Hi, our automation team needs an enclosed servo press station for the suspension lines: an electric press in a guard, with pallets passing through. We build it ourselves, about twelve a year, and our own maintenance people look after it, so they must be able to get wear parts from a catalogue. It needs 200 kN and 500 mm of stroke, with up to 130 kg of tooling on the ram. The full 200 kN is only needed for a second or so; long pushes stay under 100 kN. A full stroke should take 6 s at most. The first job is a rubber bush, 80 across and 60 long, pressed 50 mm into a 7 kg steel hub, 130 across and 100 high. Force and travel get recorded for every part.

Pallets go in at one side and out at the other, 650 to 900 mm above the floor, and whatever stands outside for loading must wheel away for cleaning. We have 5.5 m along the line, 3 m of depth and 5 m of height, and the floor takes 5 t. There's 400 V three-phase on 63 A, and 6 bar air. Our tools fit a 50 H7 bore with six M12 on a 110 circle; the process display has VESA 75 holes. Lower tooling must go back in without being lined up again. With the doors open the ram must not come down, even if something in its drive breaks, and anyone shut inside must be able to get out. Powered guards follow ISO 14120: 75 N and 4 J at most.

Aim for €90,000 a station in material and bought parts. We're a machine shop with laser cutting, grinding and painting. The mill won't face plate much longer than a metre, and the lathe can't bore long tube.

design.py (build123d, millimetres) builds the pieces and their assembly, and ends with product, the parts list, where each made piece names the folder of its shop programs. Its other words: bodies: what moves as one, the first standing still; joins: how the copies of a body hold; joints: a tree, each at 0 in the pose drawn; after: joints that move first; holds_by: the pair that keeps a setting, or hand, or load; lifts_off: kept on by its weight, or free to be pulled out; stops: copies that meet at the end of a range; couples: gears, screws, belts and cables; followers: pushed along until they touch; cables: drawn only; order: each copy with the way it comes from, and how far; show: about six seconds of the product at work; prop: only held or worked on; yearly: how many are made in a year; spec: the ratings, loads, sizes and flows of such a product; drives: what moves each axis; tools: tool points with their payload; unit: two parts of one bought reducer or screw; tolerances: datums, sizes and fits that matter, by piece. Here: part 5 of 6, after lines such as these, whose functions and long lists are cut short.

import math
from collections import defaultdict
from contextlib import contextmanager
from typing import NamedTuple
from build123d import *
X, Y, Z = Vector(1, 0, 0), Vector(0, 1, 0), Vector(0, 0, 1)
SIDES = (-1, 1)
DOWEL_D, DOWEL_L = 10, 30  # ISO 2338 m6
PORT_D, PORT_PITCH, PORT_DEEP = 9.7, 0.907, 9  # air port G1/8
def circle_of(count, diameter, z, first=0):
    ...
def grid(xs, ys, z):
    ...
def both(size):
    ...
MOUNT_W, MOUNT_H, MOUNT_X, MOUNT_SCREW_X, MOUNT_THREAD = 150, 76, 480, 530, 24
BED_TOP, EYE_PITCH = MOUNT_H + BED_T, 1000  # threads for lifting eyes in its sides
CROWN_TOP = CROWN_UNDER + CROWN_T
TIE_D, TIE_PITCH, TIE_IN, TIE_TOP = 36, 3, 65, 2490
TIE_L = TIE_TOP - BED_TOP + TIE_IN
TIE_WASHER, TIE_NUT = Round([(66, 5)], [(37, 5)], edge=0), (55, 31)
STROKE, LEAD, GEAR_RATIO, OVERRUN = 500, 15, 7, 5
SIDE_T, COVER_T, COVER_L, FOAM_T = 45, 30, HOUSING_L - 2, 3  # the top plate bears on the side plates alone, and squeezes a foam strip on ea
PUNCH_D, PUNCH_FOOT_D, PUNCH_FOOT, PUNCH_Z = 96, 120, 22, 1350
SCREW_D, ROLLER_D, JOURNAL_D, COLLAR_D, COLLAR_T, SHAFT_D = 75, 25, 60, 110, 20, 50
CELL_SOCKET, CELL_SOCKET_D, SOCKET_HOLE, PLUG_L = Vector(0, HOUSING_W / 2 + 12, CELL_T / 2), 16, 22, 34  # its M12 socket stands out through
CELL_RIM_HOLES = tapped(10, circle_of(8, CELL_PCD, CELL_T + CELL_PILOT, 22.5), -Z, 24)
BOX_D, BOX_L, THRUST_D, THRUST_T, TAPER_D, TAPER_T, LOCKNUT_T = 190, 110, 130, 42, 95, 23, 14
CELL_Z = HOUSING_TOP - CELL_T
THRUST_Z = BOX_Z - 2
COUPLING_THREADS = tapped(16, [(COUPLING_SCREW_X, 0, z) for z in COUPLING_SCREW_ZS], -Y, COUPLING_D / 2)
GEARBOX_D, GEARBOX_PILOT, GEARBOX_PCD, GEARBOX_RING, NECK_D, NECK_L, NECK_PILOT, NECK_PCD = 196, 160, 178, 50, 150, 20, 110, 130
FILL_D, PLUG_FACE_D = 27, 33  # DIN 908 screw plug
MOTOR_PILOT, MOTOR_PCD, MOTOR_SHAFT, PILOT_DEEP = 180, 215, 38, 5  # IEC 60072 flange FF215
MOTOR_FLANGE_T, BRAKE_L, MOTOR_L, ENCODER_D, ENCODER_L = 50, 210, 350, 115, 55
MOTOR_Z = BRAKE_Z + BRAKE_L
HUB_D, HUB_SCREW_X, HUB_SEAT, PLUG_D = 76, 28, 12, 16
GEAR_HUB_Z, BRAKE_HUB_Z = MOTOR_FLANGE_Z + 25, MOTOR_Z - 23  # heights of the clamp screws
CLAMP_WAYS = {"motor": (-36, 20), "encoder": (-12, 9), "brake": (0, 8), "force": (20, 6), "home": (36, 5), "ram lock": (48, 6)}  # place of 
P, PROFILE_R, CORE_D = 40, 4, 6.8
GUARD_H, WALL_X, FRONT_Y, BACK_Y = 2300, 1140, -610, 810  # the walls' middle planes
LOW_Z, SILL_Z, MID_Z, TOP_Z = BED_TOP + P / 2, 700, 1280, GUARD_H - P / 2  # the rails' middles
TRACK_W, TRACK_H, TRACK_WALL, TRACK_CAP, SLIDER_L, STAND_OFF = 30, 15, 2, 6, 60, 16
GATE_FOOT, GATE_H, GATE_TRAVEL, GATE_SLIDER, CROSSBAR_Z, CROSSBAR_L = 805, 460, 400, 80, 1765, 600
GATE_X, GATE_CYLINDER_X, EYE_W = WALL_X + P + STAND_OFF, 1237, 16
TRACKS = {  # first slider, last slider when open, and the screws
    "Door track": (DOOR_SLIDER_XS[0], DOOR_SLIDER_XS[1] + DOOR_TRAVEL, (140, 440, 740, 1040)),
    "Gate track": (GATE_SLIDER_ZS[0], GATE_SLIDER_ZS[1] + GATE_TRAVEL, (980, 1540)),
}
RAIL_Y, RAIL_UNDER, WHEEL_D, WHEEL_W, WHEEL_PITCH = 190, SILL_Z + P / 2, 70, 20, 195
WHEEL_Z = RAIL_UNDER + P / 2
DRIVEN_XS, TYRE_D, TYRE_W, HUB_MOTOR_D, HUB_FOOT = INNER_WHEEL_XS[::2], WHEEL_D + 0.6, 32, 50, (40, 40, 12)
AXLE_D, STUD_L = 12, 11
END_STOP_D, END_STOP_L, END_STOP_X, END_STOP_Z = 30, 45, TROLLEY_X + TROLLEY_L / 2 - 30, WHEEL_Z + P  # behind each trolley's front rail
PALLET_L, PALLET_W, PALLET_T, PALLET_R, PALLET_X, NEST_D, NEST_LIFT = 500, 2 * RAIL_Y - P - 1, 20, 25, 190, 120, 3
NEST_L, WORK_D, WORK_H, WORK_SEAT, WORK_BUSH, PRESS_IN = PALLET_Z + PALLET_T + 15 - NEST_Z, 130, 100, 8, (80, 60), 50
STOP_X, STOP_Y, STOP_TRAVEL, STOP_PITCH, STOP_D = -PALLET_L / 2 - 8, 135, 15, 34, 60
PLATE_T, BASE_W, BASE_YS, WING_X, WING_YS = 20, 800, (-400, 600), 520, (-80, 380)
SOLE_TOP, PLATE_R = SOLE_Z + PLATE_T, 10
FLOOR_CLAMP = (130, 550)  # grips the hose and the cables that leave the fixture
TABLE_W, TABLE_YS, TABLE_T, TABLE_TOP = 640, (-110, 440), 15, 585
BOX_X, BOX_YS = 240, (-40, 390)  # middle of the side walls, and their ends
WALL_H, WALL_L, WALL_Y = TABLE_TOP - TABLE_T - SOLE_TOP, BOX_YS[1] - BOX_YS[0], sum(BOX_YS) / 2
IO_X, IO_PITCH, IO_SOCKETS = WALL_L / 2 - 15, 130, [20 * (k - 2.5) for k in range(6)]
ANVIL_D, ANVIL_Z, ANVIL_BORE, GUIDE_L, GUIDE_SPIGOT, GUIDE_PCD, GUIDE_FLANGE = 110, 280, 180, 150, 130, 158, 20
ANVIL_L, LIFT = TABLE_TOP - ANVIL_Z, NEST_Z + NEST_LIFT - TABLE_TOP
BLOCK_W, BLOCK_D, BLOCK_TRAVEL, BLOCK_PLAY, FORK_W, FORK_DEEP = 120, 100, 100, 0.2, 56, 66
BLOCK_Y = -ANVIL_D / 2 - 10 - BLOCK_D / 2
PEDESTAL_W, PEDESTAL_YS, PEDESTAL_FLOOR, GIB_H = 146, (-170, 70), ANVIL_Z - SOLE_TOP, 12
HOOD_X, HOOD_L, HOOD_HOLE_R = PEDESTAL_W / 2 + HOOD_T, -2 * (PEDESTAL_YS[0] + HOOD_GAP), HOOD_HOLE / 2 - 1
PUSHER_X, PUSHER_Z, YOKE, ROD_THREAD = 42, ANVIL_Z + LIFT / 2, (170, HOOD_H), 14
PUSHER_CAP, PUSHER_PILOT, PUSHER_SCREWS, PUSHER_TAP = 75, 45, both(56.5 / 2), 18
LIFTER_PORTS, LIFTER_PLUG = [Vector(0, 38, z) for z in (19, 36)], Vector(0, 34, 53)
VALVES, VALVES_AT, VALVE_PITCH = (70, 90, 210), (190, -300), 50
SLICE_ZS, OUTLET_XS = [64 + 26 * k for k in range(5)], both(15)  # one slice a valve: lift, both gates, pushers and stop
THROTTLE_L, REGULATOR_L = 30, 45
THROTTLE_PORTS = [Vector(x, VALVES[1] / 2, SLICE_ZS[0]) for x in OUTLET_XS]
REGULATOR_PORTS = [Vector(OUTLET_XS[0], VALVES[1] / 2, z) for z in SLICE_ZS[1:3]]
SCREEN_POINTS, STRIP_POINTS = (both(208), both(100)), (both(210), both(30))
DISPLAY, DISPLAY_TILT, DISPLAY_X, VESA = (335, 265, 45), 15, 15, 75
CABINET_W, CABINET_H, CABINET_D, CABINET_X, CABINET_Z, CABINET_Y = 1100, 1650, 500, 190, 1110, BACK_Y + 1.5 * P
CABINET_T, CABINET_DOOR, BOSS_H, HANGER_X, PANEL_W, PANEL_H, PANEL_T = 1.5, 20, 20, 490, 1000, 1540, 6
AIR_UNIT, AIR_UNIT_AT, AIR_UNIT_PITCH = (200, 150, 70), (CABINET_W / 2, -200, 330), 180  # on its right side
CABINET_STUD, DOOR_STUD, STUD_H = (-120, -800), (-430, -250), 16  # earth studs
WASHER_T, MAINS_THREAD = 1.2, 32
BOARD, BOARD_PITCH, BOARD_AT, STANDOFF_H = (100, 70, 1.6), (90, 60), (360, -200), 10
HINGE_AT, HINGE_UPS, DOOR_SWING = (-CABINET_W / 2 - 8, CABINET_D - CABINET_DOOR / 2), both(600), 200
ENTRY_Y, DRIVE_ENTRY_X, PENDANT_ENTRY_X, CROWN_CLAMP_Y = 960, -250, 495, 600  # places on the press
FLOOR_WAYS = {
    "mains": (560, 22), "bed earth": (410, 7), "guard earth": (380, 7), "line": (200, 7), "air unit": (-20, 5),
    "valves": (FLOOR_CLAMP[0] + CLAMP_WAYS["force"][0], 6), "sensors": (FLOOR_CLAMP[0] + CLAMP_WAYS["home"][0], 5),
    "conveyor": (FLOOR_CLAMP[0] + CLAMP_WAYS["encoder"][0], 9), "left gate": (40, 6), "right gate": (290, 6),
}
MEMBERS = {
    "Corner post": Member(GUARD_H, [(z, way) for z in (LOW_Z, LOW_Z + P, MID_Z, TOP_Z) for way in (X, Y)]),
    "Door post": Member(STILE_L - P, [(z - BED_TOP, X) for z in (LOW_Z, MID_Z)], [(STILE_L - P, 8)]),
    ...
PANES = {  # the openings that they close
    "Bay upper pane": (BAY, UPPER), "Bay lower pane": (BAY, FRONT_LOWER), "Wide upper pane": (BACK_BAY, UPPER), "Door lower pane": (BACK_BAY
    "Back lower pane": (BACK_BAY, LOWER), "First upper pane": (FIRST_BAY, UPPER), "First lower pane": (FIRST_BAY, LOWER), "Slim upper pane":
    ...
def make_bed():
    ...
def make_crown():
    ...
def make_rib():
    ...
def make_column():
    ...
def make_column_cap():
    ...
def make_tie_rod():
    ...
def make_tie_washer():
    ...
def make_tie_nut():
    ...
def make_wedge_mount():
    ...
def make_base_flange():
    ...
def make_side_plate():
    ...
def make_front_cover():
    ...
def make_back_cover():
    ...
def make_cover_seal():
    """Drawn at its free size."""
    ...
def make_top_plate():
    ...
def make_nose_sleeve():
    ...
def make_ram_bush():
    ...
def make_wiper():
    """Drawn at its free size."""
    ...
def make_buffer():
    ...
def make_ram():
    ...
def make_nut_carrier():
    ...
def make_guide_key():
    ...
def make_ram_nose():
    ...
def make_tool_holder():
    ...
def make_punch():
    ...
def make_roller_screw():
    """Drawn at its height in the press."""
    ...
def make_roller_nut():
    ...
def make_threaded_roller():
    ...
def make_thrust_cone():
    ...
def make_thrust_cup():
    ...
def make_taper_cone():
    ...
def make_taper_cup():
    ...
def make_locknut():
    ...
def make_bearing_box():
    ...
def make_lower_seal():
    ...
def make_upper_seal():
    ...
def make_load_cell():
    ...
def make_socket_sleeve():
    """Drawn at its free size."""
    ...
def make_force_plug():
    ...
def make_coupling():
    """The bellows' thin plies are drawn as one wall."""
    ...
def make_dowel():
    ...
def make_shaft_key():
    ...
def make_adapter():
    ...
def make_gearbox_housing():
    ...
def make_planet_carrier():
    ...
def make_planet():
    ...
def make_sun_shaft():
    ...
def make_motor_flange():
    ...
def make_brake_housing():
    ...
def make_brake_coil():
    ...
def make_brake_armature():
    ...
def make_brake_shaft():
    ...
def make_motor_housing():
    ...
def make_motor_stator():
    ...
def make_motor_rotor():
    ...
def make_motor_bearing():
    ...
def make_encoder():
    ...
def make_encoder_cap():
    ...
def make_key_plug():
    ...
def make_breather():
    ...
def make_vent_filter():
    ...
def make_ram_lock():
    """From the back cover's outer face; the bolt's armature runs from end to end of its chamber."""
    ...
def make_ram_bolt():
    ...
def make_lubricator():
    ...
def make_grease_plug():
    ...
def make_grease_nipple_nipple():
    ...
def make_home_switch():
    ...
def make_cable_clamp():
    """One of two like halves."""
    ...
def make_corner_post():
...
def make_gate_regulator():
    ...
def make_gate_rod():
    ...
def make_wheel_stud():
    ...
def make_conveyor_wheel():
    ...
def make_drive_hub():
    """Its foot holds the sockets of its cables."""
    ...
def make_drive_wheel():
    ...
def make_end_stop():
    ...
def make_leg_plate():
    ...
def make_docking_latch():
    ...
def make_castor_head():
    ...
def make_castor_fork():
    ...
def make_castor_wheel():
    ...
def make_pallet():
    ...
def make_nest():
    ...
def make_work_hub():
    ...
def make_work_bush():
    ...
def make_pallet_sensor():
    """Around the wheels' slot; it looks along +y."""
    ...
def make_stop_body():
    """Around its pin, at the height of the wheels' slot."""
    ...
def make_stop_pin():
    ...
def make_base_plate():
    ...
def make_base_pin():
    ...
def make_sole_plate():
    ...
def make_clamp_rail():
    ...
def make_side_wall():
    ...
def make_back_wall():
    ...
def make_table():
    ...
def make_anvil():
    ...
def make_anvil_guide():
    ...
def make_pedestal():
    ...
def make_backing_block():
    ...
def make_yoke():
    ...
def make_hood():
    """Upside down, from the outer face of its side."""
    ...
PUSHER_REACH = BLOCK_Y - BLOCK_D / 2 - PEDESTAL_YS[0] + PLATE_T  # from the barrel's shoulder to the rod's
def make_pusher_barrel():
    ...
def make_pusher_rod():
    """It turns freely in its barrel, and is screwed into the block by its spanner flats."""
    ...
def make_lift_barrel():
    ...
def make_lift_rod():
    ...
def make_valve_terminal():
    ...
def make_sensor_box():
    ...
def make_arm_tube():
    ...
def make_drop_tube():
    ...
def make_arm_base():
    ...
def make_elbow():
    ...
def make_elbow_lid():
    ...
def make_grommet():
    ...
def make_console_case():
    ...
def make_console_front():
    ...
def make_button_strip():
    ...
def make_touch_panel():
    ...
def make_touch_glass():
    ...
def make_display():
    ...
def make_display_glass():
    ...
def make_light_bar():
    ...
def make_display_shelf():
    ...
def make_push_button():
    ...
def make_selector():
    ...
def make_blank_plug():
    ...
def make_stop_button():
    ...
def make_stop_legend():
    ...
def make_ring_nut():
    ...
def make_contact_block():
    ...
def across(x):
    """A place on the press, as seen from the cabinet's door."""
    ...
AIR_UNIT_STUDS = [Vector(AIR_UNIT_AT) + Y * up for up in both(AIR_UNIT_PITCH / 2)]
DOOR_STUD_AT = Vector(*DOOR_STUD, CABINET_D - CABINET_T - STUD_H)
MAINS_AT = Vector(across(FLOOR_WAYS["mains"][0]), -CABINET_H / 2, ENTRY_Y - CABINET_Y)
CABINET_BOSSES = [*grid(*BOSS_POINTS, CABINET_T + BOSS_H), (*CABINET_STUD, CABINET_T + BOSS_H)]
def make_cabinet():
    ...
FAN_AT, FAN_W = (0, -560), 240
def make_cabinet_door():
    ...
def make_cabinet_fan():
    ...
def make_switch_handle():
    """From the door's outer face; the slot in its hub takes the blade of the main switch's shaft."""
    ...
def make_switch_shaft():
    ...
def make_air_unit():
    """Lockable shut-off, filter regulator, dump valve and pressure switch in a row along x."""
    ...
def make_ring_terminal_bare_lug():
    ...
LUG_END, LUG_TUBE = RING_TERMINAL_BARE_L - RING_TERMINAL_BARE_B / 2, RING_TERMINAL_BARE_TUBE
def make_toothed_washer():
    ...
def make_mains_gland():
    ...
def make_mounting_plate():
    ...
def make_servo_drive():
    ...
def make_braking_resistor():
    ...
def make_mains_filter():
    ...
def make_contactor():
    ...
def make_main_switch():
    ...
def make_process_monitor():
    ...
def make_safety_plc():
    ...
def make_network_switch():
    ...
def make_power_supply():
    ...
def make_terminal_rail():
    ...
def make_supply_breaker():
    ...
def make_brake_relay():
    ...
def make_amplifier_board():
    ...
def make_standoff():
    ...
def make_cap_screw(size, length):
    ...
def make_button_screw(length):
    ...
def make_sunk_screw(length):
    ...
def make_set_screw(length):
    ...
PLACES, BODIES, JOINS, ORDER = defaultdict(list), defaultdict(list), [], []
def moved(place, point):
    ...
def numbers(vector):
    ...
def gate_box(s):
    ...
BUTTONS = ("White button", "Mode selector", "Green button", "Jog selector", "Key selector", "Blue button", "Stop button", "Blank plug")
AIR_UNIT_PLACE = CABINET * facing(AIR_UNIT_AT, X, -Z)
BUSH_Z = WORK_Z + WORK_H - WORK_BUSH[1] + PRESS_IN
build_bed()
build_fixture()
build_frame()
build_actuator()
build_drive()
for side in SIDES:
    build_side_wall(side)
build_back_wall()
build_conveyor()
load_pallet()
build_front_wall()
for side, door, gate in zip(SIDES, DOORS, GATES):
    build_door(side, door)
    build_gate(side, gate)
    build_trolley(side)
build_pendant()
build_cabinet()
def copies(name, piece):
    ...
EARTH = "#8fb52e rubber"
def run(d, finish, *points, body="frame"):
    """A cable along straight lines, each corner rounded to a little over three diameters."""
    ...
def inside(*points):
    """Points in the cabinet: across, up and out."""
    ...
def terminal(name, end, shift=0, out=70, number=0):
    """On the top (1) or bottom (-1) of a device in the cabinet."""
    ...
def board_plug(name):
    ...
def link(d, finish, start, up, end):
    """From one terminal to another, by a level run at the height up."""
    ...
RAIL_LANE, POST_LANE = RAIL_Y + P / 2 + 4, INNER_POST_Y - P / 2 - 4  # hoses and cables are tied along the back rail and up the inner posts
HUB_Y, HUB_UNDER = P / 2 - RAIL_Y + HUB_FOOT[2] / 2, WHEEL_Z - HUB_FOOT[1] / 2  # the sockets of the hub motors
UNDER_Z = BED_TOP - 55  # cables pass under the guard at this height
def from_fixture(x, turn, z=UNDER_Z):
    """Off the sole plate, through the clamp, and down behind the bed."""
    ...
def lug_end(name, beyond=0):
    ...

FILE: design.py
def floor_cables():
    out, sensors = ENTRY_Y - CABINET_Y, Vector(BOX_X + PLATE_T / 2 + 12, WALL_Y + IO_X + 14, SOLE_TOP + WALL_H / 2 + 30)
    valves, air = Vector(VALVES_AT[0] + VALVES[0] / 2, VALVES_AT[1], SOLE_TOP + 20), moved(AIR_UNIT_PLACE, (75, -50, AIR_UNIT[2] / 2))
    bed, guard, lane, behind = lug_end("bed", 60), lug_end("guard", 30), -WHEEL_PITCH, TABLE_YS[1] + 35

    def from_gate(s, x):
        """Down the post, and along the foot of the plinths."""
        start, foot, back, low = moved(gate_box(s), (0, -IO_PITCH / 2 - 10, 8)), BED_TOP - 7, BACK_Y + P / 2 + 6, UNDER_Z - 20
        return [start, (start.X, start.Y, foot), (start.X, back, foot), (s * 720, back, foot), (s * 660, ENTRY_Y - 60, low), (x, ENTRY_Y - 60, low), (x, ENTRY_Y, low)]

    cables = []
    for name, (x, d) in FLOOR_WAYS.items():
        floor = [(x, ENTRY_Y + 330, d / 2 + 1), (x, ENTRY_Y, d / 2 + 1)]
        outside = {
            "mains": floor, "line": floor,
            "valves": [valves, (272, valves.Y, valves.Z), (272, 450, valves.Z), *from_fixture(x, 450), (x, ENTRY_Y, UNDER_Z)],
            "sensors": [sensors, (sensors.X, 440, sensors.Z), (sensors.X, 475, SOLE_TOP + 40), *from_fixture(x, 475), (x, ENTRY_Y, UNDER_Z)],
            "left gate": from_gate(-1, x), "right gate": from_gate(1, x),
            "conveyor": [(0, HUB_Y, HUB_UNDER), *((*p, TABLE_TOP + d / 2 + 1) for p in ((0, HUB_Y), (lane, HUB_Y), (lane, behind))), (lane, behind, SOLE_TOP),
                         *from_fixture(x, behind - 25, UNDER_Z + 15), (x, ENTRY_Y, UNDER_Z + 15)],
            "air unit": [air, (air.X, air.Y, UNDER_Z + 60), (x, ENTRY_Y, UNDER_Z + 60)],
            "bed earth": [lug_end("bed"), bed, (bed.X, bed.Y, UNDER_Z), (bed.X, BACK_Y + 60, UNDER_Z), (x, BACK_Y + 60, UNDER_Z), (x, ENTRY_Y, UNDER_Z)],
            "guard earth": [lug_end("guard"), guard, (x, ENTRY_Y, guard.Z)],
        }[name]
        if name == "mains":
            end = terminal("Main switch", -1, out=65)
            within = inside((across(x), -600, out), (-475, -420, 65), (-475, 0, 65), (end.X, 150, 65), end)
        else:
            end = terminal("Terminal rail", -1, across(x), 45)
            within = inside((across(x), -720, out), (end.X, -650, end.Z), end)
        cables.append(run(d, EARTH if "earth" in name else "black rubber", *outside, *within))
    return cables


def door_wiring():
    """The fan's lead and the door's earth hang free beside the hinges, where they twist as the door swings."""
    cables, depth = [], CABINET_D - CABINET_T - STUD_H - WASHER_T - LUG_TUBE / 2
    fan = Vector(FAN_AT[0] - FAN_W / 2, FAN_AT[1], CABINET_D - 40)
    for k, (d, finish, on_door) in enumerate((
        (5, "blue rubber", inside((HINGE_AT[0] + 50, -330, depth), (HINGE_AT[0] + 50, -290, depth), (-200, -290, fan.Z), (-200, fan.Y, fan.Z), fan)),
        (7, EARTH, [*inside((HINGE_AT[0] + 35, -330, depth), (HINGE_AT[0] + 35, DOOR_STUD[1], depth)), lug_end("door")]),
    )):
        start, lane = terminal("Terminal rail", -1, -130 - 15 * k, 45), HINGE_AT[0] + 50 - 15 * k
        low = -640 - 15 * k
        fixed = run(d, finish, *inside(start, (start.X, low + 25, start.Z), (start.X, low, 200), (lane, low - 90, depth - 60), (lane, low, depth - 50)))
        cables.append({**fixed, "through": fixed["through"] + run(d, finish, *on_door, body="cabinet door")["through"]})
    return cables

def cabinet_wiring():
    supply, signal, monitor = board_plug("supply"), board_plug("signal"), terminal("Process monitor", -1, 40, 100)
    fused, unit = terminal("Supply breaker", 1), terminal("Power supply", 1, -22, 85)
    return [
        link(14, "black rubber", terminal("Main switch", 1), 560, terminal("Contactor", 1, number=1)),
        link(14, "black rubber", terminal("Contactor", -1, -5, number=1), 290, terminal("Contactor", -1, 5)),
        link(14, "black rubber", terminal("Contactor", 1), 560, terminal("Mains filter", 1)),
        link(14, "black rubber", terminal("Mains filter", -1), 50, terminal("Servo drive", -1, -20)),
        link(10, "black rubber", terminal("Servo drive", 1, -80), 610, terminal("Braking resistor", 1)),
        run(14, "black rubber", *inside(terminal("Main switch", 1, -30), terminal("Supply breaker", -1))),
        run(8, "black rubber", *inside(fused, fused + Y * 45, (-490, fused.Y + 45, 100), (-490, 30, 100), (unit.X, 30, unit.Z), unit)),
        link(6, "blue rubber", terminal("Power supply", -1), -440, terminal("Terminal rail", 1, -230, 45)),
        link(6, "blue rubber", terminal("Safety PLC", -1, 0), -400, terminal("Terminal rail", 1, -20, 45)),
        link(5, "blue rubber", terminal("Network switch", -1), -380, terminal("Terminal rail", 1, -180, 45)),
        link(5, "blue rubber", terminal("Process monitor", -1, -40), -400, terminal("Terminal rail", 1, 70, 45)),
        link(5, "blue rubber", terminal("Servo drive", -1, -55, 45), -470, terminal("Terminal rail", 1, 245, 45)),
        link(5, "blue rubber", terminal("Safety PLC", 1, -50, 100), 200, terminal("Contactor", -1, -25, 100)),
        link(5, "blue rubber", terminal("Safety PLC", 1, -70, 100), 170, terminal("Contactor", -1, 25, 100, 1)),
        link(6, "green rubber", terminal("Safety PLC", 1, 80, 100), -60, terminal("Servo drive", -1, 60, 100)),
        link(6, "green rubber", terminal("Network switch", -1, 0, 95), -330, terminal("Safety PLC", -1, -100, 95)),
        link(6, "green rubber", terminal("Process monitor", 1, 50, 95), -30, terminal("Servo drive", -1, 30, 95)),
        run(5, "blue rubber", *inside(terminal("Terminal rail", 1, 230, 45), (230, -440, 45), (supply.X, -330, 75), supply + Z * 39, supply)),
        run(5, "blue rubber", *inside(monitor, (monitor.X, -310, monitor.Z), (signal.X, -310, monitor.Z), (signal.X, signal.Y, monitor.Z), signal)),
        link(6, "blue rubber", terminal("Safety PLC", -1, 90, 95), -345, terminal("Brake relay", 1, -10, 95)),
        link(6, "blue rubber", terminal("Brake relay", -1, 0, 45), -620, terminal("Terminal rail", -1, 240, 45)),
        run(7, EARTH, *inside(terminal("Main switch", -1, -40, 45), (-440, 190, 45), (-445, -420, 45), (-245, -470, 45), terminal("Terminal rail", 1, -245, 45))),
        run(7, EARTH, *inside(terminal("Terminal rail", -1, -45, 45), (-45, -620, 45), (-45, -700, 45), (-20, CABINET_STUD[1], 45)), lug_end("cabinet", 30), lug_end("cabinet")),
    ]


def hoses():
    x, y = VALVES_AT[0] - VALVES[0] / 2, VALVES_AT[1]
    slices, top = [SOLE_TOP + z for z in SLICE_ZS], PUSHER_Z + 66
    back, inlet = y + VALVES[1] / 2, SOLE_TOP + 35

    def to_pusher(k, side, j):
        port, lane = PEDESTAL_YS[0] - PLATE_T - (18, 170)[j], 130 - 15 * k
        outlet, over = y + 25 - 40 * j - 10 * k, top + 35 + 10 * k
        return [(x, outlet, slices[3]), (lane, outlet, slices[3]), (lane, port, over), (side * PUSHER_X, port, over), (side * PUSHER_X, port, top)]

    def to_lifter(k):
        """Round the back of the hood."""
        outlet, lane, port = VALVES_AT[0] + OUTLET_XS[k], HOOD_L / 2 + 20 + 10 * k, LIFTER_PORTS[k] + Z * SOLE_TOP
        return [(outlet, back + THROTTLE_L, slices[0]), (outlet, 100, slices[0]), (outlet, lane, port.Z), (0, lane, port.Z), port]

    def to_gate(k, side, j):
        """The lifting hose, or beside it the pilot hose."""
        outlet, lane, level, apart = VALVES_AT[0] + OUTLET_XS[j], TABLE_W / 2 + 25 + 12 * k + 24 * j, slices[1 + k], 8 * j
        start, bend, throttle = ((back + REGULATOR_L, back + 85, THROTTLE_L), (back, back + 65, 0))[j]
        wall, gap, cylinder = side * (WALL_X - P / 2 - 8 + apart), side * (WALL_X + P / 2 + STAND_OFF / 2), side * GATE_CYLINDER_X
        rail, post, mid, over = RAIL_LANE + apart, POST_LANE - apart, MID_Z - 35 - apart, GATE_FOOT + GATE_H + GATE_TRAVEL + 23 - apart
        port = GATE_PORT + Vector(cylinder, VALVE_PORTS[j].Z, CROSSBAR_Z + VALVE_PORTS[j].X + throttle)
        return [(outlet, start, level), (outlet, bend, level), (lane, bend, level), (lane, rail, level), (lane, rail, WHEEL_Z),
                (wall, rail, WHEEL_Z), (wall, post, WHEEL_Z + 60 + 3 * apart), (wall, post, mid), (gap, post, mid), (gap, post, over), (cylinder, port.Y, over), port]

    to_stop = [(x + 20, y, SOLE_TOP + VALVES[2]), (x + 20, y, 640), (STOP_X, STOP_Y, 640), (STOP_X, STOP_Y, WHEEL_Z - 40)]
    lines = [line for k, side in enumerate(SIDES) for line in (to_pusher(k, side, 0), to_pusher(k, side, 1), to_lifter(k), to_gate(k, side, 0), to_gate(k, side, 1))]
    air_in, air_out = (moved(AIR_UNIT_PLACE, (side * AIR_UNIT[0] / 2, 0, AIR_UNIT[2] / 2)) for side in SIDES)
    clamp, behind, before = FLOOR_CLAMP[0] + CLAMP_WAYS["brake"][0], air_in + Y * 50, air_out - Y * 50
    supply = [(behind.X, behind.Y - 150, 5), (behind.X, behind.Y, 5), behind, air_in]
    feed = [(x + VALVES[0], y + 25, inlet), (260, y + 25, inlet), (260, 425, inlet), *from_fixture(clamp, 425), (clamp, BACK_Y + 70, UNDER_Z),
            (before.X, before.Y, UNDER_Z), before, air_out]
    return [*(run(8, "clear", *line) for line in (supply, feed)), *(run(6, "clear", *line) for line in (*lines, to_stop))]


if __name__ == "__main__":
    assembly = Compound(children=[
        *copies("Wedge mount", make_wedge_mount()),  # Wedge mount
        *copies("Bed", make_bed()),  # Bed
        *copies("Toothed washer", make_toothed_washer()),  # Toothed washer
        *copies("Earth lug", make_ring_terminal_bare_lug()),  # Earth lug
        *copies("Base plate", make_base_plate()),  # Base plate
        *copies("Base pin", make_base_pin()),  # Base pin
        *copies("Dowel", make_dowel()),  # Dowel
        *copies("Sole plate", make_sole_plate()),  # Sole plate
        *copies("Lift barrel", make_lift_barrel()),  # Lift barrel
        *copies("Lift rod", make_lift_rod()),  # Lift rod
        *copies("Pedestal", make_pedestal()),  # Pedestal
        *copies("Side wall", make_side_wall()),  # Side wall
        *copies("Back wall", make_back_wall()),  # Back wall
        *copies("Valve terminal", make_valve_terminal()),  # Valve terminal
        *copies("Lift throttle", make_throttle()),  # Lift throttle
        *copies("Gate regulator", make_gate_regulator()),  # Gate regulator
        *copies("Backing block", make_backing_block()),  # Backing block
        *copies("Yoke", make_yoke()),  # Yoke
        *copies("Pusher barrel", make_pusher_barrel()),  # Pusher barrel
        *copies("Pusher rod", make_pusher_rod()),  # Pusher rod
        *copies("Hood", make_hood()),  # Hood
        *copies("Table", make_table()),  # Table
        *copies("Anvil guide", make_anvil_guide()),  # Anvil guide
        *copies("Anvil", make_anvil()),  # Anvil
        *copies("Sensor box", make_sensor_box()),  # Sensor box
        *copies("Clamp rail", make_clamp_rail()),  # Clamp rail
        *copies("Cable clamp", make_cable_clamp()),  # Cable clamp
        *copies("Column cap", make_column_cap()),  # Column cap
        *copies("Column", make_column()),  # Column
        *copies("Crown", make_crown()),  # Crown
        *copies("Tie rod", make_tie_rod()),  # Tie rod
        *copies("Tie washer", make_tie_washer()),  # Tie washer
        *copies("Tie nut", make_tie_nut()),  # Tie nut
        *copies("Rib", make_rib()),  # Rib
        *copies("Base flange", make_base_flange()),  # Base flange
        *copies("Nose sleeve", make_nose_sleeve()),  # Nose sleeve
        *copies("Ram bush", make_ram_bush()),  # Ram bush
        *copies("Wiper", make_wiper()),  # Wiper
        *copies("Buffer", make_buffer()),  # Buffer
        *copies("Side plate", make_side_plate()),  # Side plate
        *copies("Ram", make_ram()),  # Ram
        *copies("Nut carrier", make_nut_carrier()),  # Nut carrier
        *copies("Guide key", make_guide_key()),  # Guide key
        *copies("Threaded roller", make_threaded_roller()),  # Threaded roller
        *copies("Roller screw", make_roller_screw()),  # Roller screw
        *copies("Roller nut", make_roller_nut()),  # Roller nut
        *copies("Thrust cone", make_thrust_cone()),  # Thrust cone
        *copies("Thrust cup", make_thrust_cup()),  # Thrust cup
        *copies("Bearing box", make_bearing_box()),  # Bearing box
        *copies("Lower seal", make_lower_seal()),  # Lower seal
        *copies("Grease nipple", make_grease_nipple_nipple()),  # Grease nipple
        *copies("Taper cone", make_taper_cone()),  # Taper cone
        *copies("Taper cup", make_taper_cup()),  # Taper cup
        *copies("Locknut", make_locknut()),  # Locknut
        *copies("Load cell", make_load_cell()),  # Load cell
        *copies("Upper seal", make_upper_seal()),  # Upper seal
        *copies("Top plate", make_top_plate()),  # Top plate
        *copies("Front cover", make_front_cover()),  # Front cover
        *copies("Back cover", make_back_cover()),  # Back cover
        *copies("Cover seal", make_cover_seal()),  # Cover seal
        *copies("Breather", make_breather()),  # Breather
        *copies("Vent filter", make_vent_filter()),  # Vent filter
        *copies("Lubricator", make_lubricator()),  # Lubricator
        *copies("Grease plug", make_grease_plug()),  # Grease plug
        *copies("Socket sleeve", make_socket_sleeve()),  # Socket sleeve
        *copies("Force plug", make_force_plug()),  # Force plug
        *copies("Ram lock", make_ram_lock()),  # Ram lock
        *copies("Ram bolt", make_ram_bolt()),  # Ram bolt
        *copies("Home switch", make_home_switch()),  # Home switch
        *copies("Ram nose", make_ram_nose()),  # Ram nose
        *copies("Tool holder", make_tool_holder()),  # Tool holder
        *copies("Punch", make_punch()),  # Punch
        *copies("Shaft key", make_shaft_key()),  # Shaft key
        *copies("Coupling", make_coupling()),  # Coupling
        *copies("Adapter", make_adapter()),  # Adapter
        *copies("Planet", make_planet()),  # Planet
        *copies("Gearbox housing", make_gearbox_housing()),  # Gearbox housing
        *copies("Planet carrier", make_planet_carrier()),  # Planet carrier
        *copies("Sun shaft", make_sun_shaft()),  # Sun shaft
        *copies("Motor flange", make_motor_flange()),  # Motor flange
        *copies("Brake housing", make_brake_housing()),  # Brake housing
        *copies("Brake coil", make_brake_coil()),  # Brake coil
        *copies("Brake armature", make_brake_armature()),  # Brake armature
        *copies("Brake shaft", make_brake_shaft()),  # Brake shaft
        *copies("Motor bearing", make_motor_bearing()),  # Motor bearing
        *copies("Motor housing", make_motor_housing()),  # Motor housing
        *copies("Motor stator", make_motor_stator()),  # Motor stator
        *copies("Encoder", make_encoder()),  # Encoder
        *copies("Encoder cap", make_encoder_cap()),  # Encoder cap
        *copies("Motor rotor", make_motor_rotor()),  # Motor rotor
        *copies("Key plug", make_key_plug()),  # Key plug
        *copies("Corner post", make_corner_post()),  # Corner post
        *copies("Side plinth", make_side_plinth()),  # Side plinth
        *copies("Outer side post", make_outer_side_post()),  # Outer side post
        *copies("Inner side post", make_inner_side_post()),  # Inner side post
        *copies("Sill pane", make_sill_pane()),  # Sill pane
        *copies("Bay rail", make_bay_rail()),  # Bay rail
        *copies("First lower pane", make_first_lower_pane()),  # First lower pane
        *copies("Last lower pane", make_last_lower_pane()),  # Last lower pane
        *copies("Slim lower pane", make_slim_lower_pane()),  # Slim lower pane
        *copies("First rail", make_first_rail()),  # First rail
        *copies("Last rail", make_last_rail()),  # Last rail
        *copies("Slim rail", make_slim_rail()),  # Slim rail
        *copies("Strap", make_strap()),  # Strap
        *copies("Slot nut", make_slot_nut(8)),  # Slot nut
        *copies("Slot nut M5", make_slot_nut(5)),  # Slot nut M5
        *copies("First upper pane", make_first_upper_pane()),  # First upper pane
        *copies("Last upper pane", make_last_upper_pane()),  # Last upper pane
        *copies("Bay upper pane", make_bay_upper_pane()),  # Bay upper pane
        *copies("Slim upper pane", make_slim_upper_pane()),  # Slim upper pane
        *copies("Side top rail", make_side_top_rail()),  # Side top rail
        *copies("Light grid", make_light_grid()),  # Light grid
        *copies("Grid mirror", make_light_grid()),  # Grid mirror
        *copies("Release button", make_release_button()),  # Release button
        *copies("Back plinth", make_back_plinth()),  # Back plinth
        *copies("Bracket", make_bracket()),  # Bracket
        *copies("Back post", make_back_post()),  # Back post
        *copies("Rear lower pane", make_rear_lower_pane()),  # Rear lower pane
        *copies("Rear rail", make_rear_rail()),  # Rear rail
        *copies("Back lower pane", make_back_lower_pane()),  # Back lower pane
        *copies("Wide rail", make_wide_rail()),  # Wide rail
        *copies("Rear middle pane", make_rear_middle_pane()),  # Rear middle pane
        *copies("Rear upper pane", make_rear_upper_pane()),  # Rear upper pane
        *copies("Wide upper pane", make_wide_upper_pane()),  # Wide upper pane
        *copies("Back top rail", make_back_top_rail()),  # Back top rail
        *copies("Gusset", make_gusset()),  # Gusset
        *copies("Inner rail", make_inner_rail()),  # Inner rail
        *copies("Wheel stud", make_wheel_stud()),  # Wheel stud
        *copies("Conveyor wheel", make_conveyor_wheel()),  # Conveyor wheel
        *copies("Drive hub", make_drive_hub()),  # Drive hub
        *copies("Drive wheel", make_drive_wheel()),  # Drive wheel
        *copies("Stop body", make_stop_body()),  # Stop body
        *copies("Stop pin", make_stop_pin()),  # Stop pin
        *copies("Pallet sensor", make_pallet_sensor()),  # Pallet sensor
        *copies("Pallet", make_pallet()),  # Pallet
        *copies("Nest", make_nest()),  # Nest
        *copies("Work hub", make_work_hub()),  # Work hub
        *copies("Work bush", make_work_bush()),  # Work bush
        *copies("Door post", make_door_post()),  # Door post
        *copies("Bay lower pane", make_bay_lower_pane()),  # Bay lower pane
        *copies("Door sill", make_door_sill()),  # Door sill
        *copies("Escape box", make_escape_box()),  # Escape box
        *copies("Escape button", make_escape_button()),  # Escape button
        *copies("Front top rail", make_front_top_rail()),  # Front top rail
        *copies("Roof trim", make_roof_trim()),  # Roof trim
        *copies("Door lock", make_door_lock()),  # Door lock
        *copies("Lock bolt", make_lock_bolt()),  # Lock bolt
        *copies("Door track", make_door_track()),  # Door track
        *copies("Door track slider", make_slider()),  # Door track slider
        *copies("Door stile", make_door_stile()),  # Door stile
        *copies("Door rail", make_door_rail()),  # Door rail
        *copies("Door lower pane", make_door_lower_pane()),  # Door lower pane
        *copies("Handle", make_handle()),  # Handle
        *copies("Lock target", make_lock_target()),  # Lock target
        *copies("Gate switch", make_gate_switch()),  # Gate switch
        *copies("Gate track", make_gate_track()),  # Gate track
        *copies("Gate track slider", make_slider()),  # Gate track slider
        *copies("Gate stile", make_gate_stile()),  # Gate stile
        *copies("Gate pane", make_gate_pane()),  # Gate pane
        *copies("Gate target", make_gate_target()),  # Gate target
        *copies("Crossbar", make_crossbar()),  # Crossbar
        *copies("Top spacer", make_top_spacer()),  # Top spacer
        *copies("Rod spacer", make_rod_spacer()),  # Rod spacer
        *copies("Gate barrel", make_gate_barrel()),  # Gate barrel
        *copies("Gate rod", make_gate_rod()),  # Gate rod
        *copies("Gate valve", make_gate_valve()),  # Gate valve
        *copies("Gate throttle", make_throttle()),  # Gate throttle
        *copies("Trolley leg", make_trolley_leg()),  # Trolley leg
        *copies("Trolley stretcher", make_trolley_stretcher()),  # Trolley stretcher
        *copies("Trolley rail", make_trolley_rail()),  # Trolley rail
        *copies("Trolley rung", make_trolley_rung()),  # Trolley rung
        *copies("Leg plate", make_leg_plate()),  # Leg plate
        *copies("Castor head", make_castor_head()),  # Castor head
        *copies("Castor fork", make_castor_fork()),  # Castor fork
        *copies("Castor wheel", make_castor_wheel()),  # Castor wheel
        *copies("End stop", make_end_stop()),  # End stop
        *copies("Docking latch", make_docking_latch()),  # Docking latch
        *copies("Arm base", make_arm_base()),  # Arm base
        *copies("Arm tube", make_arm_tube()),  # Arm tube
        *copies("Elbow", make_elbow()),  # Elbow
        *copies("Elbow lid", make_elbow_lid()),  # Elbow lid
        *copies("Drop tube", make_drop_tube()),  # Drop tube
        *copies("Grommet", make_grommet()),  # Grommet
        *copies("Console case", make_console_case()),  # Console case
        *copies("Console front", make_console_front()),  # Console front
        *copies("Touch panel", make_touch_panel()),  # Touch panel
        *copies("Touch glass", make_touch_glass()),  # Touch glass
        *copies("Button strip", make_button_strip()),  # Button strip
        *copies("White button", make_push_button()),  # White button
        *copies("Contact block", make_contact_block()),  # Contact block
        *copies("Mode selector", make_selector()),  # Mode selector
        *copies("Green button", make_push_button()),  # Green button
        *copies("Jog selector", make_selector()),  # Jog selector
        *copies("Key selector", make_selector()),  # Key selector
        *copies("Blue button", make_push_button()),  # Blue button
        *copies("Stop legend", make_stop_legend()),  # Stop legend
        *copies("Stop button", make_stop_button()),  # Stop button
        *copies("Blank plug", make_blank_plug()),  # Blank plug
        *copies("Ring nut", make_ring_nut()),  # Ring nut
        *copies("Display shelf", make_display_shelf()),  # Display shelf
        *copies("Light bar", make_light_bar()),  # Light bar
        *copies("Display", make_display()),  # Display
        *copies("Display glass", make_display_glass()),  # Display glass
        *copies("Cabinet rail", make_cabinet_rail()),  # Cabinet rail
        *copies("Cabinet", make_cabinet()),  # Cabinet
        *copies("Mains gland", make_mains_gland()),  # Mains gland
        *copies("Air unit", make_air_unit()),  # Air unit
        *copies("Mounting plate", make_mounting_plate()),  # Mounting plate
        *copies("Servo drive", make_servo_drive()),  # Servo drive
        *copies("Braking resistor", make_braking_resistor()),  # Braking resistor
        *copies("Mains filter", make_mains_filter()),  # Mains filter
        *copies("Contactor", make_contactor()),  # Contactor
        *copies("Main switch", make_main_switch()),  # Main switch
        *copies("Switch shaft", make_switch_shaft()),  # Switch shaft
        *copies("Process monitor", make_process_monitor()),  # Process monitor
        *copies("Safety PLC", make_safety_plc()),  # Safety PLC
        *copies("Network switch", make_network_switch()),  # Network switch
        *copies("Power supply", make_power_supply()),  # Power supply
        *copies("Terminal rail", make_terminal_rail()),  # Terminal rail
        *copies("Supply breaker", make_supply_breaker()),  # Supply breaker
        *copies("Brake relay", make_brake_relay()),  # Brake relay
        *copies("Standoff", make_standoff()),  # Standoff
        *copies("Amplifier board", make_amplifier_board()),  # Amplifier board
        *copies("Cabinet door", make_cabinet_door()),  # Cabinet door
        *copies("Cabinet fan", make_cabinet_fan()),  # Cabinet fan
        *copies("Switch handle", make_switch_handle()),  # Switch handle
        *copies("Button screw M8x12", make_button_screw(12)),  # Button screw M8x12
        *copies("Button screw M8x16", make_button_screw(16)),  # Button screw M8x16
        *copies("Button screw M8x20", make_button_screw(20)),  # Button screw M8x20
        *copies("Button screw M8x30", make_button_screw(30)),  # Button screw M8x30
        *copies("Cap screw M3x6", make_cap_screw(3, 6)),  # Cap screw M3x6
        *copies("Cap screw M4x8", make_cap_screw(4, 8)),  # Cap screw M4x8
        *copies("Cap screw M4x14", make_cap_screw(4, 14)),  # Cap screw M4x14
        *copies("Cap screw M4x16", make_cap_screw(4, 16)),  # Cap screw M4x16
        *copies("Cap screw M5x8", make_cap_screw(5, 8)),  # Cap screw M5x8
        *copies("Cap screw M5x25", make_cap_screw(5, 25)),  # Cap screw M5x25
        *copies("Cap screw M5x35", make_cap_screw(5, 35)),  # Cap screw M5x35
        *copies("Cap screw M5x40", make_cap_screw(5, 40)),  # Cap screw M5x40
        *copies("Cap screw M5x50", make_cap_screw(5, 50)),  # Cap screw M5x50
        *copies("Cap screw M6x10", make_cap_screw(6, 10)),  # Cap screw M6x10
        *copies("Cap screw M6x12", make_cap_screw(6, 12)),  # Cap screw M6x12
        *copies("Cap screw M6x16", make_cap_screw(6, 16)),  # Cap screw M6x16
        *copies("Cap screw M6x50", make_cap_screw(6, 50)),  # Cap screw M6x50
        *copies("Cap screw M8x25", make_cap_screw(8, 25)),  # Cap screw M8x25
        *copies("Cap screw M8x30", make_cap_screw(8, 30)),  # Cap screw M8x30
        *copies("Cap screw M8x35", make_cap_screw(8, 35)),  # Cap screw M8x35
        *copies("Cap screw M8x40", make_cap_screw(8, 40)),  # Cap screw M8x40
        *copies("Cap screw M8x50", make_cap_screw(8, 50)),  # Cap screw M8x50
        *copies("Cap screw M8x55", make_cap_screw(8, 55)),  # Cap screw M8x55
        *copies("Cap screw M8x70", make_cap_screw(8, 70)),  # Cap screw M8x70
        *copies("Cap screw M10x40", make_cap_screw(10, 40)),  # Cap screw M10x40
        *copies("Cap screw M10x45", make_cap_screw(10, 45)),  # Cap screw M10x45
        *copies("Cap screw M10x50", make_cap_screw(10, 50)),  # Cap screw M10x50
        *copies("Cap screw M10x55", make_cap_screw(10, 55)),  # Cap screw M10x55
        *copies("Cap screw M12x35", make_cap_screw(12, 35)),  # Cap screw M12x35
        *copies("Cap screw M12x40", make_cap_screw(12, 40)),  # Cap screw M12x40
        *copies("Cap screw M12x45", make_cap_screw(12, 45)),  # Cap screw M12x45
        *copies("Cap screw M12x50", make_cap_screw(12, 50)),  # Cap screw M12x50
        *copies("Cap screw M12x60", make_cap_screw(12, 60)),  # Cap screw M12x60
        *copies("Cap screw M16x50", make_cap_screw(16, 50)),  # Cap screw M16x50
        *copies("Cap screw M16x60", make_cap_screw(16, 60)),  # Cap screw M16x60
        *copies("Cap screw M16x70", make_cap_screw(16, 70)),  # Cap screw M16x70
        *copies("Cap screw M16x120", make_cap_screw(16, 120)),  # Cap screw M16x120
        *copies("Cap screw M20x45", make_cap_screw(20, 45)),  # Cap screw M20x45
        *copies("Cap screw M20x110", make_cap_screw(20, 110)),  # Cap screw M20x110
        *copies("Set screw M10x40", make_set_screw(40)),  # Set screw M10x40
        *copies("Sunk screw M8x35", make_sunk_screw(35)),  # Sunk screw M8x35
        *copies("Sunk screw M8x40", make_sunk_screw(40)),  # Sunk screw M8x40
    ])

S355, C45, CRMO, ALU, PROFILE_ALU, SHEET = "structural steel S355", "steel C45", "alloy steel 42CrMo4", "aluminium 6061-T6", "aluminium 6063-T6", "steel DC01"
FRAME_PAINT, ANODISED, BLUE, BLACK, PALE, BRIGHT = "#9aa3a0 paint", "#8a9290 anodised aluminium", "#1a73d9 paint", "black paint", "#b9c9cc paint", "steel"
SCREW_STANDARDS = {"Cap": "ISO4762", "Button": "ISO7380", "Sunk": "ISO10642", "Set": "ISO4026"}
SCREW_SET, GEARBOX, BRAKE = "planetary roller screw 75 x 15 with flanged nut and machined end", "planetary gearbox 7:1, 700 N m", "spring-applied safety brake 100 N m, 24 V 50 W, with release switch"
MOTOR = "servo motor 400 V 16 kW 3000 rpm, 51 N m, 120 N m peak, with absolute encoder"
THRUST, TAPER = "spherical roller thrust bearing 29412", "taper roller bearing 32012"
CASTOR, ELBOW, PANEL, MONITOR = "swivel castor 75 with M10 stem", "support arm elbow 55", "touch panel 19 in, 24 V 40 W", "process display 12 in, 24 V 15 W"
LIFTER, PUSHER = "air cylinder 40 x 140, 6 bar, with rear flange, end cushions and two end switches", "air cylinder 63 x 100, 6 bar, with flow controls and two end switches"
GATE_CYLINDER, RAM_LOCK = "air cylinder 25 x 400, 6 bar, with end cushions and end switch", "spring-applied solenoid locking bolt 30, 30 kN, with two position switches, 24 V 20 W"
IDLER, HUB_MOTOR = "stud track roller 70 x 20 with ball bearing, M8", "geared hub motor wheel 70, 24 V 10 W, 0.7 N m, with driver and M8 stud"
ESCAPE_UNIT = "emergency stop and escape release box 40 wide, three contacts, 24 V"
STOPPER, CABINET_LID = "pallet stop cylinder 20 x 15 with return spring and sensor, 6 bar", "cabinet door with filter fan 24 V 20 W and switch handle"
LOCK, ISOLATOR = "coded guard lock with two solenoid bolts and latching magnet, 24 V 6 W", "main switch 400 V 63 A with 50 A fuses and door shaft"


def made(material, finish, *names):
    return {name: {"folder": name.lower().replace(" ", "_"), "material": material, "finish": finish} for name in names}


def bought(name, finish, material, grams, *threads):
    return {"bought": name, "finish": finish, "material": material, "grams": grams, **({"threads": list(threads)} if threads else {})}


def thread(male, d, pitch, start, end):
    """Between two points, or two heights on the z axis."""
    start, end = (numbers(p if isinstance(p, (tuple, Vector)) else (0, 0, p)) for p in (start, end))
    return {"male": male, "d": d, "pitch": pitch, "from": start, "to": end}


def females(d, pitch, points, along, depth):
    return [thread(False, d, pitch, Vector(p), Vector(p) + along * depth) for p in points]


def hub_thread(side, z):
    return females(8, 1.25, [(side * HUB_SCREW_X, 0, z)], Y, 24)


BUTTON_THREAD, NUT_THREAD = thread(True, 22, 1, 0, -18), thread(False, 22, 1, 0, -8)
PORT_THREAD = thread(True, PORT_D, PORT_PITCH, 0, 2 - PORT_DEEP)
SLIDER_THREAD, STUD_THREAD = thread(False, 8, 1.25, STAND_OFF, 6.8), thread(True, 8, 1.25, 0, -STUD_L)
TRACK_REACH = END_STOP_X - (END_STOP_D + PALLET_L) / 2  # the pallet meets an end stop
HAND_OVER = DRIVEN_XS[-1] + PALLET_L / 2  # here the last driven wheel lets go of the pallet, and the work stands 49 outside the gate
DRIVEN = [f"drive wheel {k + 1}" for k in range(len(DRIVEN_XS))]
FEEDER = DRIVEN_XS.index(0) + 1  # the driven wheel that holds the pallet against the stop pin
APPROACH = PUNCH_Z - (BUSH_Z + WORK_BUSH[1] + NEST_LIFT)  # until the punch meets the bush


def convey(x):
    """The pallet's middle goes to x, and the driven wheels all turn together."""
    turn = round(math.degrees((x - PALLET_X) / (WHEEL_D / 2)))
    return {"pallet": x - PALLET_X, **{wheel: turn for wheel in DRIVEN if wheel != DRIVEN[FEEDER - 1]}}


product = {
    "name": "Enclosed modular servo press station",
    "yearly": 12,
    "pieces": {
        **made(S355, FRAME_PAINT, "Bed", "Crown", "Rib", "Column", "Column cap"),
        **made(S355, BLUE, "Base flange", "Side plate"),
        **made(ALU, BLUE, "Front cover", "Back cover"),
        **made(S355, BLACK, "Top plate"),
        **made(C45, BLACK, "Adapter"),
        **made(ALU, BLACK, "Motor flange", "Button strip"),
        **made(C45, "blackened steel", "Nose sleeve", "Nut carrier", "Bearing box", "Pedestal", "Backing block"),
        **made(CRMO, "blackened steel", "Ram nose", "Tool holder", "Punch"),
        **made(CRMO, BRIGHT, "Anvil", "Nest"),
        **made("hardened shaft steel", BRIGHT, "Ram"),
        **made("phosphor bronze", "bronze", "Ram bush", "Guide key"),
        **made("cast iron", "cast iron", "Anvil guide"),
        **made("brass C360", "brass", "Base pin"),
        **made(ALU, "aluminium", "Base plate", "Sole plate", "Table", "Yoke", "Pallet", "Clamp rail", "Top spacer", "Rod spacer", "Mounting plate"),
        **made(ALU, "#4a4f4e paint", "Side wall", "Back wall"),
        **made(PROFILE_ALU, ANODISED, *MEMBERS, "Arm tube", "Drop tube"),
        **made("PC", "clear", *PANES),
        **made(ALU, ANODISED, "Strap", "Leg plate", "Console front"),
        **made(SHEET, PALE, "Roof trim"),
        **made("mild steel S235", FRAME_PAINT, "Console case", "Display shelf", "Docking latch"),
        **made("FR4", "green plastic", "Amplifier board"),
        **made(SHEET, "#4a4f4e paint", "Hood"),
        "Work hub": {**bought("customer's hub 130 x 100", BRIGHT, "steel", 7100), "prop": True},
        "Work bush": {**bought("rubber suspension bush 30 x 80 x 60", "dark grey rubber", "rubber NR", 330), "prop": True},
        "Wedge mount": bought("levelling wedge mount 150 x 150", FRAME_PAINT, "cast iron", 9500, *females(16, 2, [(MOUNT_SCREW_X - MOUNT_X, 0, MOUNT_H)], -Z, MOUNT_THREAD)),
        "Tie rod": bought("threaded rod M36 x 3, class 10.9, cut to length", BRIGHT, "steel", 17000, thread(True, TIE_D, TIE_PITCH, 0, 100), thread(True, TIE_D, TIE_PITCH, TIE_L, TIE_L - 120)),
        "Tie washer": bought("washer ISO 7089 size 36", "zinc steel", "steel", 92),
        "Tie nut": bought("hexagon nut ISO 8673 M36 x 3", "zinc steel", "steel", 390, thread(False, TIE_D, TIE_PITCH, 0, TIE_NUT[1])),
        "Wiper": bought("rod wiper 140 x 155 x 12", "black rubber", "rubber NBR", 40),
        "Buffer": bought("polyurethane ring buffer 170 x 146 x 35", "#c9a23a plastic", "TPU", 240),
        "Roller screw": bought(SCREW_SET, BRIGHT, "steel", 32200, thread(True, JOURNAL_D, 2, CELL_Z, CELL_Z + 16)),
        "Roller nut": bought(SCREW_SET, BRIGHT, "steel", 12000),
        "Threaded roller": bought(SCREW_SET, BRIGHT, "steel", 580),
        "Thrust cone": bought(THRUST, BRIGHT, "steel", 1500),
        "Thrust cup": bought(THRUST, BRIGHT, "steel", 1100),
        "Taper cone": bought(TAPER, BRIGHT, "steel", 420),
        "Taper cup": bought(TAPER, BRIGHT, "steel", 170),
        "Locknut": bought("self-locking bearing nut KMK 12, M60 x 2", BRIGHT, "steel", 170, thread(False, JOURNAL_D, 2, 0, LOCKNUT_T)),
        "Lower seal": bought("rotary shaft seal 110 x 135 x 12, type A, nbr", "black rubber", "rubber NBR", 110),
        "Upper seal": bought("rotary shaft seal 55 x 90 x 10, type A, nbr", "black rubber", "rubber NBR", 80),
        "Load cell": bought("pancake load cell 250 kN with through hole and extended M12 socket, 350 ohm bridge, 2 mV/V", BRIGHT, "stainless steel", 5900,
                            *females(10, 1.5, [hole.at for hole in CELL_RIM_HOLES], -Z, 24), *females(12, 1, [CELL_SOCKET], -Y, 9)),
        "Socket sleeve": bought("rubber sleeve 22 x 16 with collar", "black rubber", "rubber NBR", 4),
        "Force plug": bought("moulded cable plug M12 A, 5 pins, straight, shielded", "black plastic", "PA6", 14, thread(True, 12, 1, 0, -8)),
        "Coupling": bought("metal bellows coupling 800 N m with two keyed clamp hubs, bore 50", BRIGHT, "steel", 8100, *females(16, 2, [hole.at for hole in COUPLING_THREADS], -Y, 40)),
        "Shaft key": bought("parallel key DIN 6885 A 14 x 9 x 40", BRIGHT, "steel", 37),
        "Dowel": {"bought": f"ISO2338 {DOWEL_D}x{DOWEL_L}"},
        "Gearbox housing": bought(GEARBOX, BLACK, "steel", 14000, *females(8, 1.25, circle_of(4, NECK_PCD, GEARBOX_RING + NECK_L, 45), -Z, 17)),
        "Planet carrier": bought(GEARBOX, BRIGHT, "steel", 5000),
        "Planet": bought(GEARBOX, BRIGHT, "steel", 740),

        "Sun shaft": bought(GEARBOX, BRIGHT, "steel", 1550, *hub_thread(-1, GEAR_HUB_Z)),
        "Brake housing": bought(BRAKE, BLACK, "aluminium", 13000, *females(12, 1.75, circle_of(4, MOTOR_PCD, BRAKE_L, 45), -Z, 26)),
        "Brake coil": bought(BRAKE, "copper", "steel", 4400),
        "Brake armature": bought(BRAKE, BRIGHT, "steel", 1700),
        "Brake shaft": bought(BRAKE, BRIGHT, "steel", 4700, *hub_thread(1, BRAKE_HUB_Z)),
        "Motor housing": bought(MOTOR, BLACK, "aluminium", 13500),
        "Motor stator": bought(MOTOR, "copper", "steel", 20500),
        "Motor rotor": bought(MOTOR, BRIGHT, "steel", 17500),
        "Motor bearing": bought(MOTOR, BRIGHT, "steel", 370),
        "Encoder": bought(MOTOR, "aluminium", "aluminium", 250),
        "Encoder cap": bought(MOTOR, BLACK, "aluminium", 340),
        "Key plug": bought("sealing plug 16", "light grey rubber", "rubber NBR", 3),
        "Breather": bought("breather filter M10", "aluminium", "aluminium", 24, thread(True, 10, 1.5, 0, -10)),
        "Vent filter": bought("breather filter M27 x 2, 10 um, 150 l/min", "black plastic", "PA6", 70, thread(True, FILL_D, 2, 0, -16)),
        "Cover seal": bought("self-adhesive EPDM foam strip 30 x 3, cut to length", "black rubber", "foam", 4),
        "Ram lock": bought(RAM_LOCK, "zinc steel", "steel", 2200),
        "Ram bolt": bought(RAM_LOCK, BRIGHT, "steel", 750),
        "Lubricator": bought("grease cartridge 60 ml, M12", "light grey plastic", "PA6", 95, thread(True, 12, 1.75, 0, -12)),
        "Grease plug": bought("screw plug DIN 908 M27 x 2", "zinc steel", "steel", 85, thread(True, FILL_D, 2, 0, -16)),
        "Grease nipple": bought("grease nipple M8x1, DIN 71412 A, straight", "zinc steel", "steel", 4.4, thread(True, 8, 1, 0, -5.5)),
        "Home switch": bought("inductive reference sensor M12, range 6 mm, 24 V", BRIGHT, "brass", 30, thread(True, 12, 1, 0, -COVER_T - 10)),
        "Cable clamp": bought("cable clamp half, six ways", "black plastic", "PA6", 80),
        "Slot nut": bought("slot nut M8 for slot 8", "zinc steel", "steel", 11, thread(False, 8, 1.25, 1.2, -6.4)),
        "Slot nut M5": bought("slot nut M5 for slot 8", "zinc steel", "steel", 12, thread(False, 5, 0.8, 1.2, -6.4)),
        "Bracket": bought("profile bracket 40 x 40", ANODISED, "aluminium", 53),
        "Gusset": bought("profile bracket 80 x 80", ANODISED, "aluminium", 146),
        **{name: bought(f"roller slide for a {name.lower()}", "zinc steel", "steel", grams) for name, grams in zip(TRACKS, (1170, 835))},
        **{f"{name} slider": bought(f"roller slide for a {name.lower()}", "zinc steel", "steel", 85, SLIDER_THREAD) for name in TRACKS},
        "Handle": bought("bow handle 130", "black plastic", "PA6", 110),
        "Door lock": bought(LOCK, "grey plastic", "PA6", 420),
        "Lock bolt": bought(LOCK, BRIGHT, "steel", 68),
        "Lock target": bought("coded keeper for the guard lock", "zinc steel", "steel", 180),
        "Escape box": bought(ESCAPE_UNIT, "grey plastic", "PA6", 190),
        "Escape button": bought(ESCAPE_UNIT, "#e0140f plastic", "PA6", 20),
        "Gate switch": bought("coded safety switch, range 15 mm, two channels, 24 V", "grey plastic", "PA6", 55),
        "Gate target": bought("coded target for the safety switch", "grey plastic", "PA6", 8),
        "Light grid": bought("reflex light grid 420, 24 V 3 W", ANODISED, "aluminium", 430),
        "Grid mirror": bought("reflector bar 420 for the light grid", ANODISED, "aluminium", 300),
        "Release button": bought("flat lit push button for slotted profile, 24 V", "grey plastic", "PA6", 50),
        "Gate barrel": bought(GATE_CYLINDER, "#d0d6d6 paint", "aluminium", 520, *females(PORT_D, PORT_PITCH, [GATE_PORT], -Y, PORT_DEEP)),
        "Gate valve": bought("piloted check valve G1/8 with exhaust throttle and manual release, 6 bar", "aluminium", "aluminium", 45,
                             PORT_THREAD, *females(PORT_D, PORT_PITCH, VALVE_PORTS[:1], -X, PORT_DEEP)),
        "Gate throttle": bought("one-way flow control G1/8 for 6 mm hose, meter-in, with lock nut", "aluminium", "aluminium", 15, PORT_THREAD),
        "Gate regulator": bought("in-line pressure regulator G1/8 for 6 mm hose, with return flow, sealed at 3 bar", "aluminium", "aluminium", 35, PORT_THREAD),
        "Gate rod": bought(GATE_CYLINDER, "chrome", "steel", 380),
        "Wheel stud": bought(IDLER, "zinc steel", "steel", 30, STUD_THREAD),
        "Conveyor wheel": bought(IDLER, "white plastic", "acetal (POM)", 110),
        "Drive hub": bought(HUB_MOTOR, "aluminium", "steel", 420, STUD_THREAD),
        "Drive wheel": bought(HUB_MOTOR, "white plastic", "TPU", 90),
        "End stop": bought("stop buffer 30 x 45 with M8 stud", "black plastic", "PA6", 55, STUD_THREAD),
        "Castor head": bought(CASTOR, "zinc steel", "steel", 80, thread(True, 10, 1.5, 0, 25)),
        "Castor fork": bought(CASTOR, "zinc steel", "steel", 115),
        "Castor wheel": bought(CASTOR, "black rubber", "rubber", 120),
        "Pallet sensor": bought("inductive block sensor for all metals, range 15 mm, 24 V", "grey plastic", "PA6", 95),
        "Stop body": bought(STOPPER, "aluminium", "aluminium", 480),
        "Stop pin": bought(STOPPER, BRIGHT, "steel", 90),
        "Pusher barrel": bought(PUSHER, "#e2e6e4 paint", "aluminium", 1350, *females(8, 1.25, grid(PUSHER_SCREWS, PUSHER_SCREWS, 0), -Z, PUSHER_TAP)),
        "Pusher rod": bought(PUSHER, "chrome", "steel", 480, thread(True, ROD_THREAD, 1.5, PUSHER_REACH, PUSHER_REACH + 18)),
        "Lift barrel": bought(LIFTER, "aluminium", "aluminium", 720),
        "Lift rod": bought(LIFTER, "chrome", "steel", 400, thread(False, 10, 1.5, PEDESTAL_FLOOR + ANVIL_BORE, PEDESTAL_FLOOR + ANVIL_BORE - 20)),
        "Valve terminal": bought("valve terminal, four 5/2 valves and one 3/2, 24 V 8 W", "#b4bab8 paint", "aluminium", 2100,
                                 *females(8, 1.25, grid([0], both(VALVE_PITCH / 2), 0), Z, 24), *females(PORT_D, PORT_PITCH, THROTTLE_PORTS + REGULATOR_PORTS, -Y, PORT_DEEP)),
        "Lift throttle": bought("one-way flow control G1/8 for 6 mm hose, meter-out, with lock nut", "aluminium", "aluminium", 15, PORT_THREAD),
        "Sensor box": bought("sensor distribution box, six M8 sockets of two signals each, 24 V", "light grey plastic", "PA6", 150),
        "Arm base": bought("support arm top mount 55", FRAME_PAINT, "aluminium", 1900),
        "Grommet": bought("cable grommet 25", "grey rubber", "rubber EPDM", 2),
        "Elbow": bought(ELBOW, FRAME_PAINT, "aluminium", 2300),
        "Elbow lid": bought(ELBOW, "#33363a plastic", "PA6", 240),
        "Touch panel": bought(PANEL, "#2b2e30 paint", "aluminium", 4600, *females(4, 0.7, grid(*SCREEN_POINTS, 0), Z, 7.5)),
        "Touch glass": bought(PANEL, "#bcc8c8 plastic", "glass", 530),
        "Display": bought(MONITOR, "#303236 plastic", "ABS", 2600, *females(4, 0.7, grid([x - DISPLAY_X for x in both(VESA / 2)], both(VESA / 2), 0), Z, 10)),
        "Display glass": bought(MONITOR, "#63686b plastic", "glass", 280),
        "Light bar": bought(MONITOR, "#1a1ae6 plastic", "PC", 30),
        **{name: bought(f"{kind} 22 mm", f"{colour} plastic", "PA6", 18, BUTTON_THREAD) for name, kind, colour in zip(BUTTONS, (
            "white push button", "grey selector head", "green push button", "black selector head", "key selector head", "blue push button", "emergency stop head", "blanking plug",
        ), ("white", "grey", "#1fb52a", "black", "grey", "#1a1ae6", "#e0140f", "black"))},
        "Stop legend": bought("emergency stop legend ring", "yellow plastic", "PVC", 2),
        "Contact block": bought("two-pole contact block with ring nut, 24 V", "dark grey plastic", "PA6", 32, thread(False, 22, 1, 0, -16)),
        "Ring nut": bought("ring nut M22 x 1", "dark grey plastic", "PA6", 2, NUT_THREAD),
        "Cabinet": bought("steel enclosure 1100 x 1650 x 500", "#8f9794 paint", "steel", 57000,
                          *females(8, 1.25, CABINET_BOSSES, -Z, 16), *females(6, 1, AIR_UNIT_STUDS, -X, 11), *females(MAINS_THREAD, 1.5, [MAINS_AT], Y, 14)),
        "Cabinet door": bought(CABINET_LID, "#8f9794 paint", "steel", 22500, *females(8, 1.25, [DOOR_STUD_AT], Z, 14.5)),
        "Switch handle": bought(CABINET_LID, "black plastic", "PA6", 90),
        "Air unit": bought("air service unit with lockable shut-off and dump valve, 6 bar, 24 V 3 W", "light grey plastic", "aluminium", 1500),
        "Mains gland": bought("cable gland M32 x 1.5 with strain relief, for 18 to 25", "black plastic", "PA6", 38, thread(True, MAINS_THREAD, 1.5, 0, -11)),
        "Toothed washer": bought("toothed lock washer 8.4 x 13", "zinc steel", "spring steel", 0.5),
        "Earth lug": bought("bare ring terminal 16 mm2, M8", "tin", "copper, tinned", 4.5),
        "Cabinet fan": bought(CABINET_LID, "light grey plastic", "ABS", 1900),
        "Servo drive": bought("servo drive 400 V 73 A with safe torque off", "dark grey plastic", "aluminium", 19000),
        "Braking resistor": bought("braking resistor 15 ohm 1 kW with thermal cut-out", "aluminium", "aluminium", 4200),
        "Mains filter": bought("mains filter 400 V 63 A", "aluminium", "aluminium", 3400),
        "Contactor": bought("safety contactor 400 V 63 A, coil 24 V", "grey plastic", "PA6", 1100),
        "Main switch": bought(ISOLATOR, "grey plastic", "PA6", 1500),
        "Switch shaft": bought(ISOLATOR, "zinc steel", "steel", 175),
        "Process monitor": bought("force and travel monitor 24 V 18 W", "dark grey plastic", "aluminium", 1500),
        "Safety PLC": bought("safety PLC 24 V 20 W", "dark grey plastic", "ABS", 1900),
        "Network switch": bought("network switch 24 V 4 W", "dark grey plastic", "ABS", 350),
        "Power supply": bought("power supply 400 V to 24 V 20 A, fused", "aluminium", "aluminium", 1200),
        "Terminal rail": bought("terminal blocks on a rail, with 24 V fuses and earth bar", "grey plastic", "PA6", 1400),
        "Supply breaker": bought("three-pole circuit breaker 400 V 6 A", "grey plastic", "PA6", 360),
        "Brake relay": bought("safe brake relay 24 V 5 A, two monitored poles, with varistor", "yellow plastic", "PA6", 280),
        "Standoff": bought("hexagon standoff M3 x 10", "brass", "brass", 2, thread(True, 3, 0.5, 0, -6), thread(False, 3, 0.5, STANDOFF_H, STANDOFF_H - 7)),
        **{name: {"bought": f"{SCREW_STANDARDS[name.split()[0]]} {name.split()[-1]}"} for name in PLACES if " screw M" in name},
    },
    "bodies": {"frame": [], **{body: labels for body, labels in BODIES.items() if body != "frame"}},
    "joins": JOINS,
    "joints": [
        {"name": "ram", "type": "slide", "on": "frame", "moves": "ram", "at": [0, 0, CROWN_TOP], "axis": [0, 0, -1], "range": [-OVERRUN, STROKE + OVERRUN]},
        # Rollers, planets and the bearings' rolling elements are drawn fast to nut, carrier and cones
        {"name": "screw", "type": "hinge", "on": "frame", "moves": "screw", "at": [0, 0, THRUST_Z], "axis": [0, 0, 1]},
        {"name": "rotor", "type": "hinge", "on": "frame", "moves": "rotor", "at": [0, 0, MOTOR_Z], "axis": [0, 0, 1]},
        {"name": "anvil", "type": "slide", "on": "frame", "moves": "anvil", "at": [0, 0, TABLE_TOP], "axis": [0, 0, 1], "range": [0, LIFT], "after": {"pallet": -PALLET_X}},
        {"name": "block", "type": "slide", "on": "frame", "moves": "block", "at": [0, BLOCK_Y, PUSHER_Z], "axis": [0, 1, 0], "range": [0, BLOCK_TRAVEL], "after": {"pallet": -PALLET_X, "anvil": LIFT}},
        {"name": "stop", "type": "slide", "on": "frame", "moves": "stop", "at": [STOP_X, STOP_Y, WHEEL_Z], "axis": [0, 0, 1], "range": [0, STOP_TRAVEL]},
